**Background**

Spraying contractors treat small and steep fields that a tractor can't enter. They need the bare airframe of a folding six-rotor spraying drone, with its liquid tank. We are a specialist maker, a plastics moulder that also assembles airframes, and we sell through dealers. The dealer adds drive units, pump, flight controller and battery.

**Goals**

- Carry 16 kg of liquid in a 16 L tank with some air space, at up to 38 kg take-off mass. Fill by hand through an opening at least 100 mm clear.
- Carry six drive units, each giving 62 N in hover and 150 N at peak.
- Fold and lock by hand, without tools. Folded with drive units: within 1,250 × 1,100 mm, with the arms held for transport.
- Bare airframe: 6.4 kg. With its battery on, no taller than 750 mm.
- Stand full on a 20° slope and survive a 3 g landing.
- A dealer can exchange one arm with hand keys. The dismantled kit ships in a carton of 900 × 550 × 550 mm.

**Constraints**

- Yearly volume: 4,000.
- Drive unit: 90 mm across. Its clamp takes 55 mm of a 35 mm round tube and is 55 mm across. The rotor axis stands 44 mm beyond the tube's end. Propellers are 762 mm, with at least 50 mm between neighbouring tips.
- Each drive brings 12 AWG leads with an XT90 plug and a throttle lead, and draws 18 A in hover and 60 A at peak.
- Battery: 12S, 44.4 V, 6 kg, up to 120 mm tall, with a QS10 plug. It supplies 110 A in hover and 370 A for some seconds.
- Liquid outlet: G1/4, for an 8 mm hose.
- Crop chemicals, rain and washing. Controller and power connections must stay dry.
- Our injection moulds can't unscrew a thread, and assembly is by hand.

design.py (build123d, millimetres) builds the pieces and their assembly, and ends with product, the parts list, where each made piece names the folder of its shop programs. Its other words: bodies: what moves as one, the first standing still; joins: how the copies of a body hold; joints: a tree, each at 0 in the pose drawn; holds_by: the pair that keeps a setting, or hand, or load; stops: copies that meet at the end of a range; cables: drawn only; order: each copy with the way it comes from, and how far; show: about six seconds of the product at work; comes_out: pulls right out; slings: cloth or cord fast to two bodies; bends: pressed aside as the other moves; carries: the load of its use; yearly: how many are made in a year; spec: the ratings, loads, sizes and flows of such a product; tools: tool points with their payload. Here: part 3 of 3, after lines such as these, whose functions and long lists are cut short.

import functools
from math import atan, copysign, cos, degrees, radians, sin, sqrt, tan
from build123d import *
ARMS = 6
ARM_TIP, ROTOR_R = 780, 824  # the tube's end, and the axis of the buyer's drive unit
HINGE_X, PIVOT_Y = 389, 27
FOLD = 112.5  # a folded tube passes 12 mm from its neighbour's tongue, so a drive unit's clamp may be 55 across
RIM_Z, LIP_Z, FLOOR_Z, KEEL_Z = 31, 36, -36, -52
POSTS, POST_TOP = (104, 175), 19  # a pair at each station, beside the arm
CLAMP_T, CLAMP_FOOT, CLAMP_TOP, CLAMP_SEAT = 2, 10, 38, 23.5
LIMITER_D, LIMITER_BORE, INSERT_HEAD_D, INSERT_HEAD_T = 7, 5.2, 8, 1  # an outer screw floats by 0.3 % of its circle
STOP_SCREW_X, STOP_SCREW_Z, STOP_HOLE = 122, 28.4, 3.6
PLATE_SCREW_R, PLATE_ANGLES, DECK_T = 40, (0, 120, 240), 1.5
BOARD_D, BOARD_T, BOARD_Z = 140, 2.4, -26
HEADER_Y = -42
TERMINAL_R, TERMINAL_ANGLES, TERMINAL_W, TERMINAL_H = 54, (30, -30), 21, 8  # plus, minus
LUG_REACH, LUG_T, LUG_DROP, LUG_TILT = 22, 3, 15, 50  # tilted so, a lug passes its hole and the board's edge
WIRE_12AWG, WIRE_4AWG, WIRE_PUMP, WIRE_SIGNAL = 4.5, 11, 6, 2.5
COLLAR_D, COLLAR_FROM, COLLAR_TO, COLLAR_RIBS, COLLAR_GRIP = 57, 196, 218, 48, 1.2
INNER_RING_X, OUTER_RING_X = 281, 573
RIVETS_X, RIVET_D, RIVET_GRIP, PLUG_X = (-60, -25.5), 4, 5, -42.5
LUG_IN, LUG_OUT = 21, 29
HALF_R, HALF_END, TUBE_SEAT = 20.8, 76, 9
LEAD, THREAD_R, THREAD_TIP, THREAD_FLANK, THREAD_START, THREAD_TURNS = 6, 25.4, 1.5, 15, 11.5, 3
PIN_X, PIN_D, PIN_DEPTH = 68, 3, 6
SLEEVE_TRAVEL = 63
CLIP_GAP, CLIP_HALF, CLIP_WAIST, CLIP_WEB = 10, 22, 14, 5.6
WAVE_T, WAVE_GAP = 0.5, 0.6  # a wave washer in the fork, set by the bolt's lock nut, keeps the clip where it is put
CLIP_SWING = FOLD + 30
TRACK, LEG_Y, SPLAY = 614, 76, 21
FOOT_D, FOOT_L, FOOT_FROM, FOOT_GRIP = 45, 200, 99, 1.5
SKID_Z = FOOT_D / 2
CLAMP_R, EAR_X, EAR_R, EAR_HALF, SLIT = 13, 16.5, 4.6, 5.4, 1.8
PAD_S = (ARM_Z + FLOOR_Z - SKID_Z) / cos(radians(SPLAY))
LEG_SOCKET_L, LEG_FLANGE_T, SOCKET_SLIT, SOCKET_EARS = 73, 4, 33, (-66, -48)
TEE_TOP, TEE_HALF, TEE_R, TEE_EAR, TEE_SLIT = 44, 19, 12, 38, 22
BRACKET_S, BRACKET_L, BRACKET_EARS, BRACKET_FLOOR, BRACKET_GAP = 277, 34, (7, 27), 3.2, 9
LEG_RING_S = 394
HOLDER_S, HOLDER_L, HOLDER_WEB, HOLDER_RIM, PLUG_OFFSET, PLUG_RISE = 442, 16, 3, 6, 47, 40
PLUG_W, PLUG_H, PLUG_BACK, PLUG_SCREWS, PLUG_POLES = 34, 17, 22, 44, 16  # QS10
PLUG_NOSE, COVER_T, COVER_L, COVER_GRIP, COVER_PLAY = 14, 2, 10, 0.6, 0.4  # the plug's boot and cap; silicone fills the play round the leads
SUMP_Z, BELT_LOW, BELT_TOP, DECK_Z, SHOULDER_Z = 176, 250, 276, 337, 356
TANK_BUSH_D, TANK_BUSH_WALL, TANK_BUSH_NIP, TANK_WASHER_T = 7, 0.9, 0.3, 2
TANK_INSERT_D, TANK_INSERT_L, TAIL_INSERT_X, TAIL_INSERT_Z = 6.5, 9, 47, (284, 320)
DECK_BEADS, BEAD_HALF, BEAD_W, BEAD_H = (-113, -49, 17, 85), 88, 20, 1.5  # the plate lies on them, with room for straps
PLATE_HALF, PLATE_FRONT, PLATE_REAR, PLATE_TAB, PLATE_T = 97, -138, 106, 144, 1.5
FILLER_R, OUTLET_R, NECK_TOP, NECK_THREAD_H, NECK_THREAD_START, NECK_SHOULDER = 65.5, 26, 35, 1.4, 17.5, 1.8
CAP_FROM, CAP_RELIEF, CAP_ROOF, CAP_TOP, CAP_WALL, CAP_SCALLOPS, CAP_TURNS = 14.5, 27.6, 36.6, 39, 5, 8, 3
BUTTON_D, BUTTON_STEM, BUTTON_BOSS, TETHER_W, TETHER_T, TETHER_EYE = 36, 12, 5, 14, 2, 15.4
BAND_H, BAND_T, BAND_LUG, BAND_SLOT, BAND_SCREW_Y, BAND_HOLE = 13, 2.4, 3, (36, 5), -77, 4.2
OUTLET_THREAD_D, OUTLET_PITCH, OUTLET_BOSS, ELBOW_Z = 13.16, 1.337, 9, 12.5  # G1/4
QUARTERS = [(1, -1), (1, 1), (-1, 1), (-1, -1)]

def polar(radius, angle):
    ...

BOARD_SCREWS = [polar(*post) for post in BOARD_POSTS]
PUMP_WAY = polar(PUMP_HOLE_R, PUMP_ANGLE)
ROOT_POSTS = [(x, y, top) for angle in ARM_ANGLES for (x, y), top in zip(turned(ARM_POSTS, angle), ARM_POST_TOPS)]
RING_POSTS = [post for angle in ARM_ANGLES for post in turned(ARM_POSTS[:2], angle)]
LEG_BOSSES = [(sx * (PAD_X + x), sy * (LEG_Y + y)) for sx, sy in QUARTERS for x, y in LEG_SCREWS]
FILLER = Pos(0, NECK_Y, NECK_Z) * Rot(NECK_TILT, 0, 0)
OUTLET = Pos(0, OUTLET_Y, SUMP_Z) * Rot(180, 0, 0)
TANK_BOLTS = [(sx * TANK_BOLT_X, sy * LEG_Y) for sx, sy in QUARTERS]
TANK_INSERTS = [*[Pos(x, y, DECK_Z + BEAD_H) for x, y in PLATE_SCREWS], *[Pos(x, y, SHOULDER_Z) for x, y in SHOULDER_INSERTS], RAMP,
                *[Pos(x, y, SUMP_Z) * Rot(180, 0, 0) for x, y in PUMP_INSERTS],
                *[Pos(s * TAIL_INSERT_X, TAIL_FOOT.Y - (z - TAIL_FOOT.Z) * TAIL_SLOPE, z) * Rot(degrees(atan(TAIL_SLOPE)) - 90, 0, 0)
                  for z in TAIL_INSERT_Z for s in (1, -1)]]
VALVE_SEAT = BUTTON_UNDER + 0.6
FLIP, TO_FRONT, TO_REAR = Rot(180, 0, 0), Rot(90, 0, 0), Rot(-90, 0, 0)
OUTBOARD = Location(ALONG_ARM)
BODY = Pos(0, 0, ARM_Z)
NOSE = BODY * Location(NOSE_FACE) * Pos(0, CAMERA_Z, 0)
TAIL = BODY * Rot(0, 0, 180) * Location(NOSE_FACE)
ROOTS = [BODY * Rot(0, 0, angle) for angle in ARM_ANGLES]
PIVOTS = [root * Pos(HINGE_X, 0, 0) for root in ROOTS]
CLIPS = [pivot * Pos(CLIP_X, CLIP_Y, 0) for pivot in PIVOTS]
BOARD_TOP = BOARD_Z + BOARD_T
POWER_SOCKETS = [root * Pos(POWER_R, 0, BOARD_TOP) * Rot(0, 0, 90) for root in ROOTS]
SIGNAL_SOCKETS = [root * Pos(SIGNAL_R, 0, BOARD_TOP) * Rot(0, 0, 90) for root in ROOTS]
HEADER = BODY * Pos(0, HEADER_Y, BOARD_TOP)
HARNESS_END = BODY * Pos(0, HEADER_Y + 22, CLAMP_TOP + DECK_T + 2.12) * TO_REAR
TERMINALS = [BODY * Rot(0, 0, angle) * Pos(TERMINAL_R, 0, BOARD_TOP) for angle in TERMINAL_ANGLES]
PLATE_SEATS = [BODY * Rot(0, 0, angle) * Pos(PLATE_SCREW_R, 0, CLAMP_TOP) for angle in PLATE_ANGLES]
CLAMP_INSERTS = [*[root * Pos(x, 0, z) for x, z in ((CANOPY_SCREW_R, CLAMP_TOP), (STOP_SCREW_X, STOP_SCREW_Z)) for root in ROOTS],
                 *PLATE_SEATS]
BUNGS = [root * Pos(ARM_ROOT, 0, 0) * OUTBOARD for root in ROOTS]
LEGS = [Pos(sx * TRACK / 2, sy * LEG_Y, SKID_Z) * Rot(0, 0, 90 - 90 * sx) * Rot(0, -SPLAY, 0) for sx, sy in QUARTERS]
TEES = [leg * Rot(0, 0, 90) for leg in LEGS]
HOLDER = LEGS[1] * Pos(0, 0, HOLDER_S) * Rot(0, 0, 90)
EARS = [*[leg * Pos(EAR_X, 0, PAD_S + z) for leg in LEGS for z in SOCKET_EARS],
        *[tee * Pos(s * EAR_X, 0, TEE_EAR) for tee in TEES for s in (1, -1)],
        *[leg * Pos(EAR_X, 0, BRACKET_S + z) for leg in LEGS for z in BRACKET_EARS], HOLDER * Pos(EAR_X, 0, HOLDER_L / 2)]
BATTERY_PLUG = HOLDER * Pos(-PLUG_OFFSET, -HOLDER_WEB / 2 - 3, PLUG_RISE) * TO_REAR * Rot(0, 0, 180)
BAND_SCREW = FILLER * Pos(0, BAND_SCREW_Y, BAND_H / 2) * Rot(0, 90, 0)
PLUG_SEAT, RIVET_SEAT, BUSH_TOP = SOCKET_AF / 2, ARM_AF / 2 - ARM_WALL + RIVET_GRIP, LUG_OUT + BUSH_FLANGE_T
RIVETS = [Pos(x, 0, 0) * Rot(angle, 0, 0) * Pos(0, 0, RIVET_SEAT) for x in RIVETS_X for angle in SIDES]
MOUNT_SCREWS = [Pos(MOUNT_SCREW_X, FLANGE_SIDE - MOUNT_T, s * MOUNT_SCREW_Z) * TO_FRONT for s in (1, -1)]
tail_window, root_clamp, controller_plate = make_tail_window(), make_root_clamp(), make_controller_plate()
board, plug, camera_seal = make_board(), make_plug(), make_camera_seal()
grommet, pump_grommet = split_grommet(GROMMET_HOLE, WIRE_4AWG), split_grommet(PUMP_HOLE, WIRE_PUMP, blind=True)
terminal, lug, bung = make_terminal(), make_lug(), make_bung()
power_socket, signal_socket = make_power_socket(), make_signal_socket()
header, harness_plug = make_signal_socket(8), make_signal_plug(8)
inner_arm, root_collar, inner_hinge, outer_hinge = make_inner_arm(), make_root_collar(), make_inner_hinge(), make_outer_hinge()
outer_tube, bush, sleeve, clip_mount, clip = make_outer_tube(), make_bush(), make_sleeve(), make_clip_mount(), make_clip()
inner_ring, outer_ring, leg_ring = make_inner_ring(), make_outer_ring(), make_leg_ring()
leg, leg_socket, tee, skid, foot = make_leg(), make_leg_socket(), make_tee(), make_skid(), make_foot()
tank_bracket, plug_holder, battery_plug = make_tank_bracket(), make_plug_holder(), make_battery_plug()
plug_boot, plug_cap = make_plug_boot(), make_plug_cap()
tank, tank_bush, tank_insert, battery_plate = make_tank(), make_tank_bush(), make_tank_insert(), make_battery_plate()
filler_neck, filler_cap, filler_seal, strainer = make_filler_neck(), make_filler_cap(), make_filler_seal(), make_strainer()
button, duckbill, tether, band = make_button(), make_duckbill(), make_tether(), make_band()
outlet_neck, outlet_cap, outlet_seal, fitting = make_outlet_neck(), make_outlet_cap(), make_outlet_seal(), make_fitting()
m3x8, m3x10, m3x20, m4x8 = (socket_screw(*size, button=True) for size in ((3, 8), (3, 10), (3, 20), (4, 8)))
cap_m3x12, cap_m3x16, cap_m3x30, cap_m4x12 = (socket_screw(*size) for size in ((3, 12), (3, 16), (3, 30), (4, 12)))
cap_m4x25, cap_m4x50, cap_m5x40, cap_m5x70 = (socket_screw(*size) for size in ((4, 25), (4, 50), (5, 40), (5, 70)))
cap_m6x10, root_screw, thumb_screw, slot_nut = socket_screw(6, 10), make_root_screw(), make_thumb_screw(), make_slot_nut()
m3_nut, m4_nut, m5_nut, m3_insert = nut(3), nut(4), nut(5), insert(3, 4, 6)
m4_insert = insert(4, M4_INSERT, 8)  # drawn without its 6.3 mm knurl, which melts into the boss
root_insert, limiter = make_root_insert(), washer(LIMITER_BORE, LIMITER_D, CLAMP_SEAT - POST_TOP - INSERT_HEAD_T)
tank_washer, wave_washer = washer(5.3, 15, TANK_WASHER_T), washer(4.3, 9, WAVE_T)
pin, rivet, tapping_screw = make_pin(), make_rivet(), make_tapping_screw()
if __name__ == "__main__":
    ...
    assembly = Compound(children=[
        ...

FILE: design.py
        BODY * Pos(*PUMP_WAY, FLOOR_Z) * pump_grommet,  # Pump grommet-1
        *[BODY * Pos(x, y, FLOOR_Z) * FLIP * m4_insert for x, y in LEG_BOSSES],  # Leg insert
        *[BODY * Pos(x, y, BOARD_Z) * m3_insert for x, y in BOARD_SCREWS],  # Board insert
        *[BODY * Pos(x, y, top) * root_insert for x, y, top in ROOT_POSTS],  # Root insert
        BODY * Pos(0, 0, BOARD_Z) * board,  # Distribution board-1
        *[BODY * Pos(x, y, BOARD_TOP) * m3x8 for x, y in BOARD_SCREWS],  # Board screw
        *[place * terminal for place in TERMINALS],  # Terminal
        *[place * Pos(0, 0, TERMINAL_H) * lug for place in TERMINALS],  # Lug
        *[place * Pos(0, 0, TERMINAL_H + LUG_T) * cap_m6x10 for place in TERMINALS],  # Terminal screw
        *[place * power_socket for place in POWER_SOCKETS],  # Power socket
        *[place * signal_socket for place in SIGNAL_SOCKETS],  # Signal socket
        HEADER * header,  # Controller header-1
        HEADER * Pos(0, 0, 2) * harness_plug,  # Harness plug-1
        HARNESS_END * harness_plug,  # Controller plug-1
        BODY * root_clamp,  # Root clamp-1
        *[place * m3_insert for place in CLAMP_INSERTS],  # Clamp insert
        *[BODY * Pos(x, y, POST_TOP + INSERT_HEAD_T) * limiter for x, y in RING_POSTS],  # Root limiter
        *[BODY * Pos(x, y, CLAMP_SEAT) * root_screw for x, y, _ in ROOT_POSTS],  # Root screw
        *[root * Pos(STOP_SCREW_X, 0, STOP_SCREW_Z) * m3x10 for root in ROOTS],  # Stop screw
        BODY * Pos(0, 0, CLAMP_TOP) * controller_plate,  # Controller plate-1
        *[place * Pos(0, 0, DECK_T) * m3x8 for place in PLATE_SEATS],  # Controller screw
        *[root * inner_arm for root in ROOTS],  # Inner arm
        *[place * bung for place in BUNGS],  # Bung
        *[root * Pos(COLLAR_FROM, 0, 0) * OUTBOARD * root_collar for root in ROOTS],  # Root collar
        *[root * Pos(INNER_RING_X, 0, 0) * OUTBOARD * inner_ring for root in ROOTS],  # Inner ring
        *[pivot * inner_hinge for pivot in PIVOTS],  # Inner hinge
        *[pivot * place * rivet for pivot in PIVOTS for place in RIVETS],  # Rivet
        *[pivot * Rot(angle, 0, 0) * Pos(PLUG_X, 0, PLUG_SEAT) * plug for pivot in PIVOTS for angle in (0, 180)],  # Hinge plug
        *[pivot * Pos(0, PIVOT_Y, 0) * Rot(angle, 0, 0) * Pos(0, 0, LUG_OUT) * bush for pivot in PIVOTS for angle in (0, 180)],  # Bush
        *[pivot * Pos(0, PIVOT_Y, BUSH_TOP) * cap_m5x70 for pivot in PIVOTS],  # Pivot bolt
        *[pivot * Pos(0, PIVOT_Y, -BUSH_TOP) * FLIP * m5_nut for pivot in PIVOTS],  # Pivot nut
        *[pivot * outer_hinge for pivot in PIVOTS],  # Outer hinge
        *[pivot * outer_tube for pivot in PIVOTS],  # Outer tube
        *[pivot * Pos(PIN_X, 0, HALF_R - 5.2) * pin for pivot in PIVOTS],  # Tube pin
        *[root * Pos(OUTER_RING_X, 0, 0) * OUTBOARD * outer_ring for root in ROOTS],  # Outer ring
        *[pivot * OUTBOARD * sleeve for pivot in PIVOTS],  # Sleeve
        *[place * clip_mount for place in CLIPS],  # Clip mount
        *[pivot * place * tapping_screw for pivot in PIVOTS for place in MOUNT_SCREWS],  # Mount screw
        *[place * Rot(0, 0, 180) * clip for place in CLIPS],  # Clip
        *[place * Pos(0, 0, CLIP_GAP - (WAVE_GAP + WAVE_T) / 2) * wave_washer for place in CLIPS],  # Clip washer
        *[place * Pos(0, 0, CLIP_HALF) * cap_m4x50 for place in CLIPS],  # Clip bolt
        *[place * Pos(0, 0, -CLIP_HALF) * FLIP * m4_nut for place in CLIPS],  # Clip nut
        *[place * leg for place in LEGS],  # Leg
        *[place * Pos(0, 0, PAD_S) * leg_socket for place in LEGS],  # Leg socket
        *[BODY * Pos(x, y, FLOOR_Z - LEG_FLANGE_T) * FLIP * cap_m4x12 for x, y in LEG_BOSSES],  # Leg screw
        *[place * Pos(0, 0, BRACKET_S) * tank_bracket for place in LEGS],  # Tank bracket
        *[place * tee for place in TEES],  # Tee
        *[place * TO_FRONT * Pos(0, 0, TEE_R + 0.5) * cap_m3x30 for place in TEES],  # Skid bolt
        *[place * TO_REAR * Pos(0, 0, TEE_R + 0.5) * m3_nut for place in TEES],  # Skid nut
        *[place * TO_FRONT * Pos(0, 0, EAR_HALF) * cap_m3x16 for place in EARS],  # Clamp screw
        *[place * TO_REAR * Pos(0, 0, EAR_HALF) * m3_nut for place in EARS],  # Clamp nut
        *[Pos(s * TRACK / 2, 0, SKID_Z) * Rot(0, -s * SPLAY, 0) * skid for s in (1, -1)],  # Skid

        *[Pos(sx * TRACK / 2, sy * FOOT_FROM, SKID_Z) * Rot(-90 * sy, 0, 0) * foot for sx, sy in QUARTERS],  # Foot
        LEGS[3] * Pos(0, 0, LEG_RING_S) * Rot(0, 0, 90) * leg_ring,  # Leg ring-1
        HOLDER * plug_holder,  # Plug holder-1
        BATTERY_PLUG * battery_plug,  # Battery plug-1
        BATTERY_PLUG * Pos(0, 0, PLUG_BACK - COVER_L) * plug_boot,  # Plug boot-1
        BATTERY_PLUG * Pos(0, 0, COVER_L - PLUG_NOSE) * FLIP * plug_cap,  # Plug cap-1
        *[BATTERY_PLUG * Pos(s * PLUG_SCREWS / 2, 0, 0) * FLIP * cap_m3x12 for s in (-1, 1)],  # Plug screw
        *[BATTERY_PLUG * Pos(s * PLUG_SCREWS / 2, 0, 3 + HOLDER_WEB) * m3_nut for s in (-1, 1)],  # Plug nut
        Pos(0, 0, 0) * tank,  # Tank-1
        *[Pos(x, y, BELT_LOW) * tank_bush for x, y in TANK_BOLTS],  # Tank bush
        *[Pos(x, y, BELT_LOW - TANK_WASHER_T) * tank_washer for x, y in TANK_BOLTS],  # Tank washer
        *[Pos(x, y, BELT_LOW - TANK_WASHER_T) * FLIP * cap_m5x40 for x, y in TANK_BOLTS],  # Tank bolt
        *[Pos(x, y, BELT_TOP + BRACKET_FLOOR) * slot_nut for x, y in TANK_BOLTS],  # Tank nut
        *[place * tank_insert for place in TANK_INSERTS],  # Tank insert
        Pos(0, 0, DECK_Z + BEAD_H) * battery_plate,  # Battery plate-1
        TANK_INSERTS[0] * Pos(0, 0, PLATE_T) * m4x8,  # Plate screw-1
        TANK_INSERTS[1] * Pos(0, 0, PLATE_T) * thumb_screw,  # Thumb screw-1
        FILLER * filler_neck,  # Filler neck-1
        FILLER * strainer,  # Strainer-1
        FILLER * filler_cap,  # Filler cap-1
        FILLER * filler_seal,  # Filler seal-1
        FILLER * button,  # Button-1
        FILLER * Pos(0, 0, VALVE_SEAT) * duckbill,  # Duckbill-1
        FILLER * tether,  # Tether-1
        FILLER * band,  # Band-1
        BAND_SCREW * Pos(0, 0, TETHER_W / 2 + BAND_LUG) * cap_m4x25,  # Band screw-1
        BAND_SCREW * FLIP * Pos(0, 0, TETHER_W / 2 + BAND_LUG) * m4_nut,  # Band nut-1
        OUTLET * outlet_neck,  # Outlet neck-1
        OUTLET * outlet_cap,  # Outlet cap-1
        OUTLET * outlet_seal,  # Outlet seal-1
        OUTLET * Pos(0, 0, CAP_TOP + OUTLET_BOSS) * fitting,  # Outlet elbow-1
    ])


# The product

NUMBERS = range(1, ARMS + 1)
UP, DOWN = [0, 0, 1], [0, 0, -1]
UNLOCKED, OPENED = 360 * SLEEVE_TRAVEL // LEAD, 360 * CAP_TURNS
NYLON, BLACK = "PA6-GF30", "#202022 plastic"


def at(place, x=0, y=0, z=0):
    return [round(c, 3) for c in (place * Pos(x, y, z)).position]


def way(place, x=0, y=0, z=0):
    return [round(c, 6) for c in ((place * Pos(x, y, z)).position - place.position).normalized()]


def copies(name, count, group=1):
    """The names of one run of copies: the second run of 4 is Name-5 to Name-8."""
    return [f"{name}-{(group - 1) * count + k}" for k in range(1, count + 1)]


def made(folder, material, finish=BLACK, **more):
    return {"folder": folder, "material": material, "finish": finish, **more}


def bought(name, finish=None, **more):
    return {"bought": name, **({"finish": finish} if finish else {}), **more}


def thread(d, pitch, z0, z1, male=False):
    return {"male": male, "d": d, "pitch": pitch, "from": [0, 0, z0], "to": [0, 0, z1]}


def put(names, source=None, travel=30, **more):
    return {"put": [names] if isinstance(names, str) else names, **({"from": source, "travel": travel} if source else {}), **more}


def screwed_on(names, place, turns, then):
    """Slid along the place's Z, then screwed home."""
    axis = way(place, z=1)
    return put(names, path=[[c * length for c in axis] for length in (turns * LEAD, then)], lead=LEAD, at=at(place))


def after(k):
    return k % ARMS + 1


def arm_joints(k):
    pivot, clip_place, n = PIVOTS[k - 1], CLIPS[k - 1], after(k)
    return [
        # A folded tube crosses its neighbour's line, so the arms fold together.
        {"name": f"fold {k}", "type": "hinge", "on": "frame", "moves": f"arm {k}", "at": at(pivot, y=PIVOT_Y), "axis": UP,
         "range": [0, FOLD],
         "after": {f"lock {k}": UNLOCKED, f"lock {n}": UNLOCKED, f"fold {n}": 60, f"clip {n}": CLIP_SWING},
         "holds_by": [f"Sleeve-{k}", f"Inner hinge-{k}"]},
        # The sleeve leaves its thread after three and a half turns, and slides the rest of the way along the outer half
        {"name": f"lock {k}", "type": "screw", "on": f"arm {k}", "moves": f"sleeve {k}", "at": at(pivot), "axis": way(pivot, x=1),
         "pitch": LEAD, "range": [0, UNLOCKED],
         "comes_out": True, "holds_by": [f"Sleeve-{k}", f"Inner hinge-{k}"]},
        {"name": f"clip {k}", "type": "hinge", "on": "frame", "moves": f"clip {k}", "at": at(clip_place), "axis": UP,
         "range": [0, CLIP_SWING], "holds_by": [f"Clip washer-{k}", f"Clip-{k}"]},
    ]


def arm_joins(k):
    return [
        [f"Inner hinge-{k}", f"Inner arm-{k}", "glue"], [f"Outer hinge-{k}", f"Outer tube-{k}", "glue"],
        [f"Tube pin-{k}", f"Outer hinge-{k}", "glue"],
        [f"Inner ring-{k}", f"Inner arm-{k}", "press"], [f"Outer ring-{k}", f"Outer tube-{k}", "press"],
        [f"Root collar-{k}", f"Inner arm-{k}", "press"], [f"Bung-{k}", f"Inner arm-{k}", "press"],
        *[[name, f"Inner hinge-{k}", "press"] for name in copies("Bush", 2, k) + copies("Hinge plug", 2, k)],
        *[[f"{kind} socket-{k}", "Distribution board-1", "solder"] for kind in ("Power", "Signal")],
    ]


def battery_lead(terminal, pole, finish):
    """From the panel plug, up through its grommet, to its lug."""
    return {"d": WIRE_4AWG, "finish": finish, "through": [
        ["frame", at(BATTERY_PLUG, pole * PLUG_POLES / 2, 0, PLUG_BACK), way(BATTERY_PLUG, z=1)],
        ["frame", at(terminal, LUG_REACH, 0, FLOOR_Z - BOARD_TOP - 3), UP], ["frame", at(terminal, LUG_REACH, 0, TERMINAL_H - LUG_DROP), UP]]}


def arm_steps(k):
    pivot = PIVOTS[k - 1]
    out, back, left, right = way(pivot, x=1), way(pivot, x=-1), way(pivot, y=1), way(pivot, y=-1)
    rivets, plugs, bushes = copies("Rivet", 8, k), copies("Hinge plug", 2, k), copies("Bush", 2, k)
    outer = [put(f"Outer hinge-{k}"), put(f"Outer tube-{k}", out, 80), put(f"Tube pin-{k}", UP)]
    arm = [
        put(f"Inner hinge-{k}"), put(bushes[0], UP), put(bushes[1], DOWN), put(f"Inner arm-{k}", back, 80),
        *[put(rivets[i::4], side) for i, side in enumerate((UP, right, DOWN, left))], put(plugs[0], UP), put(plugs[1], DOWN),
        put(f"Inner ring-{k}", back, 200), put(f"Root collar-{k}", back, 140),
        {"group": f"outer arm {k}", "steps": outer}, put(f"@outer arm {k}", left, 70), put(f"Pivot bolt-{k}", UP, 75),
        put(f"Pivot nut-{k}", DOWN),
        screwed_on(f"Sleeve-{k}", pivot * OUTBOARD, SLEEVE_TRAVEL / LEAD, 330), put(f"Outer ring-{k}", out, 220),
        put(f"Bung-{k}", back, 20),
        put(f"Clip mount-{k}", right), put(copies("Mount screw", 2, k), right), put(f"Clip-{k}", right), put(f"Clip washer-{k}", right),
        put(f"Clip bolt-{k}", UP, 55), put(f"Clip nut-{k}", DOWN),
    ]
    return [{"group": f"arm {k}", "steps": arm}, put(f"@arm {k}", out, 130)]


def lug_step(k):
    """A lug comes up through its hole palm first, tilted, and turns over the board's edge onto its terminal."""
    terminal, dip = TERMINALS[k - 1], -LUG_TILT
    moves = [(terminal * Pos(x, 0, z)).position - terminal.position for x, z in (polar(5, -135), polar(45, dip))]
    turn = {"at": at(terminal, TERMINAL_W / 2 + 0.5, 0, TERMINAL_H - LUG_DROP + 0.5), "axis": way(terminal, y=1), "angle": LUG_TILT}
    return put(f"Lug-{k}", turn=turn, path=[[round(c, 3) for c in move] for move in moves])


def ear_steps(numbers):
    ear_place = EARS[numbers[0] - 1]
    return [put([f"Clamp screw-{n}" for n in numbers], way(ear_place, y=-1), 25),
            put([f"Clamp nut-{n}" for n in numbers], way(ear_place, y=1), 10)]


def gear_steps(side, legs):
    """One skid with its two legs, which slide into their sockets once these are screwed to the body. The brackets stay loose."""
    up = way(LEGS[legs[0] - 1], z=1)
    steps = [put(f"Skid-{side}")]
    for k in legs:
        end, tee_place = [0, QUARTERS[k - 1][1], 0], TEES[k - 1]
        steps += [put(f"Tee-{k}", end, 250), put(f"Skid bolt-{k}", way(tee_place, y=-1), 35), put(f"Skid nut-{k}", way(tee_place, y=1), 10),
                  put(f"Foot-{k}", end, 200)]
        steps += [put(f"Leg-{k}", up, 40), *ear_steps([7 + 2 * k, 8 + 2 * k]), put(f"Tank bracket-{k}", up, 270)]
        steps += {2: [put("Plug holder-1", up, 120), *ear_steps([len(EARS)])], 4: [put("Leg ring-1", up, 150)]}.get(k, [])
    return [put([f"Leg socket-{k}" for k in legs], DOWN), put([name for k in legs for name in copies("Leg screw", 4, k)], DOWN, 15),
            {"group": f"gear {side}", "steps": steps}, put(f"@gear {side}", [-c for c in up], 90),
            *[step for k in legs for step in ear_steps([2 * k - 1, 2 * k])]]


FILLER_UP = way(FILLER, z=1)
BODY_STEPS = [
    put("Body-1"), put(copies("Leg insert", 16), DOWN), put(copies("Board insert", len(BOARD_SCREWS)), UP, 70),
    put(copies("Root insert", len(ROOT_POSTS)), UP),
    put(["Floor plug-1", "Pump grommet-1"], DOWN),
    {"group": "nose", "steps": [put("Camera blank-1"), put("Camera seal-1", way(NOSE, z=-1))]}, put("@nose", way(NOSE, z=1)),
    put(copies("Camera screw", 2), way(NOSE, z=1)), put(copies("Camera nut", 2), path=[[0, 8, 0], [0, 0, 40]]),
    put("Tail window-1", way(TAIL, z=1)),
    {"group": "board", "steps": [put("Distribution board-1"),
                                 put(copies("Power socket", ARMS) + copies("Signal socket", ARMS) + ["Controller header-1"], UP),
                                 put(copies("Terminal", 2), UP)]},
    put("@board", UP, 70), put(copies("Board screw", len(BOARD_SCREWS)), UP, 70),
]
CLAMP_STEPS = [
    put("Harness plug-1", UP, 60),
    {"group": "clamp", "steps": [put("Root clamp-1"), put(copies("Clamp insert", len(CLAMP_INSERTS)), UP),
                                 put(copies("Root limiter", len(RING_POSTS)), UP)]}, put("@clamp", UP, 40),
    put(copies("Stop screw", ARMS), UP), put(copies("Root screw", len(ROOT_POSTS)), UP),
]
# The battery harness is made up on the bench. Its lugs pass the holder's window, then the floor's bare holes from below; the split
# grommets go round the leads after them. The boot, which hangs on the leads and is squeezed
# through the window after the lugs, is then pushed over the plug's back.
SUPPLY_STEPS = [
    put("Battery plug-1", way(BATTERY_PLUG, z=-1)), put(copies("Plug screw", 2), way(BATTERY_PLUG, z=-1)),
    put(copies("Plug nut", 2), way(BATTERY_PLUG, z=1), 10), *[lug_step(k) for k in (1, 2)], put(copies("Terminal screw", 2), UP, 70),
    put(copies("Grommet", 2), DOWN, 10),
    put("Plug boot-1", way(BATTERY_PLUG, z=1), 15), put("Plug cap-1", way(BATTERY_PLUG, z=-1)),
]
TANK_STEPS = [
    put("Tank-1"), *[put(f"Tank insert-{k}", way(place, z=1)) for k, place in enumerate(TANK_INSERTS, 1)],
    put("Filler neck-1", FILLER_UP), put("Outlet neck-1", DOWN), put("Battery plate-1", UP), put(["Plate screw-1", "Thumb screw-1"], UP),
    {"group": "outlet", "steps": [put("Outlet cap-1"), put("Outlet seal-1", UP), put("Outlet elbow-1", DOWN)]},
    screwed_on("@outlet", OUTLET, CAP_TURNS, 20),
    put("Band-1", FILLER_UP, 45), put("Strainer-1", FILLER_UP, 70),
    {"group": "cap", "steps": [put("Filler cap-1"), put("Filler seal-1", way(FILLER, z=-1))]}, screwed_on("@cap", FILLER, CAP_TURNS, 20),
    put("Tether-1", FILLER_UP, 50), {"group": "breather", "steps": [put("Button-1"), put("Duckbill-1", way(FILLER, z=-1))]},
    put("@breather", FILLER_UP),
    put("Band screw-1", [1, 0, 0]), put("Band nut-1", [-1, 0, 0]),
]

product = {
    "name": "Folding six-arm spraying airframe with 16 L tank",
    "yearly": 4000,
    "pieces": {
        "Body": made("body", NYLON),
        "Canopy": made("canopy", "ASA", "#0f48f0 plastic"),
        "Canopy gasket": made("canopy_gasket", "foam", "black rubber"),
        "Camera seal": made("camera_seal", "foam", "black rubber"),
        "Camera blank": made("camera_blank", "ASA"),
        "Tail window": made("tail_window", "PC", "clear"),
        "Root clamp": made("root_clamp", NYLON),
        "Controller plate": made("controller_plate", "phenolic laminate"),
        "Distribution board": made("board", "FR4", "green"),
        "Floor plug": made("plug", "TPE", "black rubber"),
        "Hinge plug": made("plug", "TPE", "black rubber"),
        "Inner arm": made("inner_arm", "aluminium 6063-T6", "#2a2a2c anodised aluminium"),
        "Bung": made("bung", "foam", "black rubber"),
        "Root collar": made("root_collar", "rubber EPDM", "black rubber"),
        "Inner ring": made("inner_ring", "PP", flexible=True),
        "Outer ring": made("outer_ring", "PP", flexible=True),
        "Leg ring": made("leg_ring", "PP", flexible=True),
        "Inner hinge": made("inner_hinge", NYLON),
        "Outer hinge": made("outer_hinge", NYLON),
        "Bush": made("bush", "brass C360", "brass"),
        "Sleeve": made("sleeve", NYLON),
        "Clip mount": made("clip_mount", NYLON),
        "Clip": made("clip", NYLON, flexible=True),  # only its two jaws spring; the ribbed fork is stiff
        "Leg socket": made("leg_socket", NYLON),
        "Tank bracket": made("tank_bracket", NYLON),
        "Tee": made("tee", NYLON),
        "Plug holder": made("plug_holder", NYLON),
        "Plug boot": made("plug_boot", "silicone", "black rubber"),
        "Plug cap": made("plug_cap", "silicone", "black rubber"),
        "Skid": made("skid", "aluminium 6061-T6", "#2a2a2c anodised aluminium"),
        "Foot": made("foot", "foam", "black rubber"),
        "Tank": made("tank", "HDPE", "#f0f0f0 plastic"),
        "Tank bush": made("tank_bush", "stainless steel 304", "stainless steel"),
        "Filler neck": made("filler_neck", "HDPE", "#f0f0f0 plastic"),
        "Outlet neck": made("outlet_neck", "HDPE", "#f0f0f0 plastic"),
        "Filler cap": made("filler_cap", "PP"),
        "Outlet cap": made("outlet_cap", "PP"),
        "Filler seal": made("filler_seal", "silicone", "white rubber"),
        "Outlet seal": made("outlet_seal", "silicone", "white rubber"),
        "Strainer": made("strainer", "PP", "#f0f0f0 plastic"),
        "Button": made("button", "PP"),
        "Tether": made("tether", "rubber EPDM", "black rubber"),
        "Band": made("band", "PP"),
        "Battery plate": made("battery_plate", "aluminium 5052-H32", "#2a2a2c anodised aluminium"),
        "Outer tube": bought("carbon fibre tube 35 x 32 x 382", "#303032 plastic", material="carbon fibre", grams=93),
        "Leg": bought("carbon fibre tube 20 x 18 x 513", "#303032 plastic", material="carbon fibre", grams=48),
        "Power socket": bought("XT90 board socket, 90 A peak, 45 A lasting", "yellow plastic", material="PA6", grams=7),
        "Signal socket": bought("JST XH 3-pin board socket", "white plastic", material="PA6", grams=0.3),
        "Controller header": bought("JST XH 8-pin board socket", "white plastic", material="PA6", grams=0.8),
        "Harness plug": bought("JST XH 8-pin plug", "white plastic", material="PA6", grams=0.7),
        "Controller plug": bought("8-pin plug for the flight controller", "white plastic", material="PA6", grams=0.7),
        "Battery plug": bought("QS10 keyed anti-spark panel plug, 2 poles, 180 A, 400 A for 30 s", BLACK, material="PA6", grams=45),
        "Terminal": bought("press-fit power terminal M6, 48 pins, 400 A", "tin", material="brass C360", grams=30,
                           threads=[thread(6, 1, TERMINAL_H, 0)]),
        "Lug": bought("right-angled tube lug 25 mm2, M6", "tin", material="copper", grams=12),
        "Grommet": bought("split rubber grommet 11 x 25", "black rubber", material="rubber", grams=2.7),
        "Pump grommet": bought("split rubber grommet 6 x 16, with a skin to pierce", "black rubber", material="rubber", grams=1.3),
        "Duckbill": bought("silicone duckbill valve 8 mm", "white rubber", material="silicone", grams=0.3),
        "Outlet elbow": bought("push-in elbow G1/4 to 8 mm", BLACK, material="acetal (POM)", grams=7,
                               threads=[thread(OUTLET_THREAD_D, OUTLET_PITCH, 0, -8, male=True)]),
        "Tank insert": bought("closed-end heat-set insert M4x9, 7.1 over its knurl", "brass", material="brass C360", grams=1.7,
                              threads=[thread(4, 0.7, 0, 1.2 - TANK_INSERT_L)]),
        "Tank nut": bought("T-slot nut M5, 13 x 8 x 4", "stainless steel", material="stainless steel 304", grams=2.7,
                           threads=[thread(5, 0.8, 4, 0)]),
        "Tank washer": bought("thick washer M5, 15 x 2, DIN 7349", "stainless steel", material="stainless steel 304", grams=2.4),
        "Thumb screw": bought("knurled thumb screw M4x8, DIN 464", "stainless steel", material="stainless steel 304", grams=8.5,
                              threads=[thread(4, 0.7, 0, -8, male=True)]),
        "Root screw": bought("cap screw M4x14 with captive 12 mm washer, ISO 10644", "stainless steel", material="stainless steel 304",
                             grams=3, threads=[thread(4, 0.7, 0, -13, male=True)]),
        "Root limiter": bought("compression limiter for M4, 7 x 5.2 x 3.5", "stainless steel", material="stainless steel 304", grams=0.5),
        "Root insert": bought("headed heat-set insert M4x8, 6.3 over its knurl, head 8 x 1", "brass", material="brass C360", grams=1.3,
                              threads=[thread(4, 0.7, INSERT_HEAD_T, -8)]),
        "Leg insert": bought("heat-set insert M4x8, 6.3 over its knurl", "brass", material="brass C360", grams=1,
                             threads=[thread(4, 0.7, 0, -8)]),
        # Every hexagon nut has a nylon ring; the other screws have a locking patch
        **{name: bought(size, "stainless steel") for name, size in {
            "Canopy screw": "ISO7380 M3x20", "Camera screw": "ISO7380 M3x10", "Board screw": "ISO7380 M3x8",
            "Controller screw": "ISO7380 M3x8", "Stop screw": "ISO7380 M3x10", "Terminal screw": "ISO4762 M6x10",
            "Pivot bolt": "ISO4762 M5x70", "Clip bolt": "ISO4762 M4x50", "Mount screw": "TAPPING 2.9x13",
            "Leg screw": "ISO4762 M4x12", "Skid bolt": "ISO4762 M3x30", "Clamp screw": "ISO4762 M3x16", "Plug screw": "ISO4762 M3x12",
            "Tank bolt": "ISO4762 M5x40", "Plate screw": "ISO7380 M4x8", "Band screw": "ISO4762 M4x25",
            "Camera nut": "ISO10511 M3", "Skid nut": "ISO10511 M3", "Clamp nut": "ISO10511 M3", "Plug nut": "ISO10511 M3",
            "Clip nut": "ISO10511 M4", "Band nut": "ISO10511 M4", "Pivot nut": "ISO7040 M5", "Clip washer": "DIN137 M4",
            "Tube pin": "ISO2338 3x5"}.items()},
        "Rivet": bought("RIVET 4x5", "aluminium", material="aluminium 5052-H32"),  # blind rivets, set from outside
        "Board insert": bought("INSERT M3x6"),
        "Clamp insert": bought("INSERT M3x6"),
    },
    "bodies": {
        "frame": ["Body-1"],
        **{f"arm {k}": [f"{name}-{k}" for name in ("Outer hinge", "Outer tube", "Tube pin", "Outer ring")] for k in NUMBERS},
        **{f"sleeve {k}": [f"Sleeve-{k}"] for k in NUMBERS},
        **{f"clip {k}": [f"Clip-{k}"] for k in NUMBERS},
        "filler cap": ["Filler cap-1", "Filler seal-1", "Button-1", "Duckbill-1"],
        "outlet cap": ["Outlet cap-1", "Outlet seal-1", "Outlet elbow-1"],
    },
    "joins": [
        *[join for k in NUMBERS for join in arm_joins(k)],
        # The inserts are pressed in hot, so that their knurls melt in
        *[[name, "Body-1", "press"] for name in [*copies("Leg insert", 16), *copies("Root insert", len(ROOT_POSTS)),
                                                  *copies("Board insert", len(BOARD_SCREWS))]],
        *[[name, "Root clamp-1", "press"] for name in copies("Clamp insert", len(CLAMP_INSERTS)) + copies("Root limiter", len(RING_POSTS))],
        *[[name, "Tank-1", "press"] for name in copies("Tank insert", len(TANK_INSERTS))],
        *[[name, "Body-1", "press"] for name in ("Floor plug-1", "Pump grommet-1", *copies("Grommet", 2))],
        *[[name, "Distribution board-1", "press"] for name in copies("Terminal", 2)],
        ["Tail window-1", "Body-1", "glue"], ["Camera seal-1", "Camera blank-1", "glue"],
        ["Controller header-1", "Distribution board-1", "solder"], ["Harness plug-1", "Controller header-1", "press"],
        *[[f"{name}-{k}", f"Leg-{k}", "clamp"] for name in ("Leg socket", "Tank bracket", "Tee") for k in range(1, 5)],
        *[[f"Foot-{k}", f"Skid-{(k + 1) // 2}", "press"] for k in range(1, 5)],
        ["Plug holder-1", "Leg-2", "clamp"], ["Leg ring-1", "Leg-4", "press"],
        ["Plug boot-1", "Battery plug-1", "press"], ["Plug cap-1", "Battery plug-1", "press"],
        ["Filler neck-1", "Tank-1", "weld"], ["Outlet neck-1", "Tank-1", "weld"],
        ["Band-1", "Filler neck-1", "snap"], ["Strainer-1", "Filler neck-1", "rests"], ["Button-1", "Filler cap-1", "snap"],
        ["Duckbill-1", "Button-1", "press"],
    ],
    "joints": [
        *[joint for k in NUMBERS for joint in arm_joints(k)],
        *[{"name": name, "type": "screw", "on": "frame", "moves": f"{name} cap", "at": at(place), "axis": way(place, z=1), "pitch": LEAD,
           "range": [0, OPENED],
           "comes_out": True, "holds_by": [f"{name.title()} seal-1", f"{name.title()} neck-1"]}
          for name, place in (("filler", FILLER), ("outlet", OUTLET))],
    ],
    "bends": [[f"Clip-{after(k)}", f"Outer tube-{k}"] for k in NUMBERS],
    "stops": [stop for k in NUMBERS for stop in (
        {"joint": f"fold {k}", "at": 0, "between": [f"Outer hinge-{k}", f"Inner hinge-{k}"]},
        {"joint": f"fold {k}", "at": FOLD, "between": [f"Outer tube-{k}", f"Clip-{after(k)}"]},
        *[{"joint": f"clip {k}", "at": end, "between": [f"Clip-{k}", f"Clip mount-{k}"]} for end in (0, CLIP_SWING)])],
    # One rail: the buyer's 12S battery, 44.4 V (50.4 V full); 110 A in loaded hover, and 370 A for some seconds when all six drives
    # give their peak and both taps are loaded. It passes the keyed anti-spark plug on the rear right leg, which is the only switch, and
    # two 4 AWG silicone leads, whose lugs are bolted to the distribution board. The board has an XT90 socket (18 A in hover, 60 A at
    # peak) and a three-pin throttle socket for each arm. The throttle lines meet at the controller's header, whose harness lies on the
    # controller plate. A fused 5 A tap each feeds the buyer's pump and the controller's regulator. The drive rail has no fuse, which
    # would drop the aircraft; the cells' protection comes with the battery.
    # A drive unit brings its own leads, which pass with their plugs through the open tube, the hinge, the inner arm and its bung to
    # these sockets; a fold takes 53 mm of slack. The pump's lead leaves by the grommet beside its tap, down the rear left leg.
    "cables": [battery_lead(TERMINALS[0], -1, "red rubber"), battery_lead(TERMINALS[1], 1, "black rubber"),
               {"d": WIRE_SIGNAL, "finish": "white rubber", "through": [
                   ["frame", at(HEADER, z=9.8), UP], ["frame", at(BODY, 0, HEADER_Y - 14, CLAMP_TOP - 10), UP],
                   ["frame", at(HARNESS_END, 0, 0, -20), [0, 1, 0]], ["frame", at(HARNESS_END), [0, 1, 0]]]}],
    "tools": [{"on": "Tank-1", "at": [0, 0, BELT_TOP], "payload_kg": 16}],
    "carries": [{"on": ["Tank-1"], "newtons": 160}, {"on": ["Battery plate-1"], "newtons": 60}],
    "slings": [["Tether-1", "frame", "filler cap"]],  # a rubber strap, whose eye turns freely under the button
    "order": [
        *BODY_STEPS, *[step for k in NUMBERS for step in arm_steps(k)], *CLAMP_STEPS, *gear_steps(1, (1, 2)), *gear_steps(2, (3, 4)),
        *SUPPLY_STEPS, {"group": "tank", "steps": TANK_STEPS}, put("@tank", DOWN, 400), put(copies("Tank bush", 4), DOWN, 35),
        *[put(f"Tank nut-{k}", way(place, z=1), 36) for k, place in enumerate(LEGS, 1)],
        put(copies("Tank washer", 4), DOWN), put(copies("Tank bolt", 4), DOWN, 45),
        *[step for k in range(1, 5) for step in ear_steps([15 + 2 * k, 16 + 2 * k])],
        put("Controller plate-1", UP), put(copies("Controller screw", len(PLATE_SEATS)), UP), put("Controller plug-1", UP),
        put("Canopy gasket-1", UP), put("Canopy-1", UP, 40), put(copies("Canopy screw", ARMS), UP, 40),
    ],
    "show": [
        {"move": {"filler": OPENED}, "seconds": 0.6},
        {"move": {"filler": 0}, "seconds": 0.6},
        {"move": {**{f"lock {k}": UNLOCKED for k in NUMBERS}, **{f"clip {k}": CLIP_SWING for k in NUMBERS}}, "seconds": 1.2},
        {"move": {f"fold {k}": FOLD for k in NUMBERS}, "seconds": 1.6},
        {"move": {f"fold {k}": 0 for k in NUMBERS}, "seconds": 1.2},
        {"move": {**{f"lock {k}": 0 for k in NUMBERS}, **{f"clip {k}": 0 for k in NUMBERS}}, "seconds": 1},
    ],
    "spec": {
        "grams": 6410, "size": [2 * ARM_TIP, None, 652], "volts": 44.4, "mates": [["Outlet cap-1", "G1/4"]],
        # 150 N of peak thrust at the rotor, as the force at the tube's end that bends the hinge as much
        "loads": [{"on": "Outer tube-1", "newtons": round(150 * (ROTOR_R - HINGE_X) / (ARM_TIP - HINGE_X)), "way": UP,
                   "at": at(ROOTS[0], ARM_TIP)}],
        "flows": [{"of": "water", "bar": 0.03, "in": at(FILLER, z=NECK_TOP / 2), "out": at(OUTLET, 0, -20, CAP_TOP + OUTLET_BOSS + ELBOW_Z),
                   "bore": 6}],
    },
}
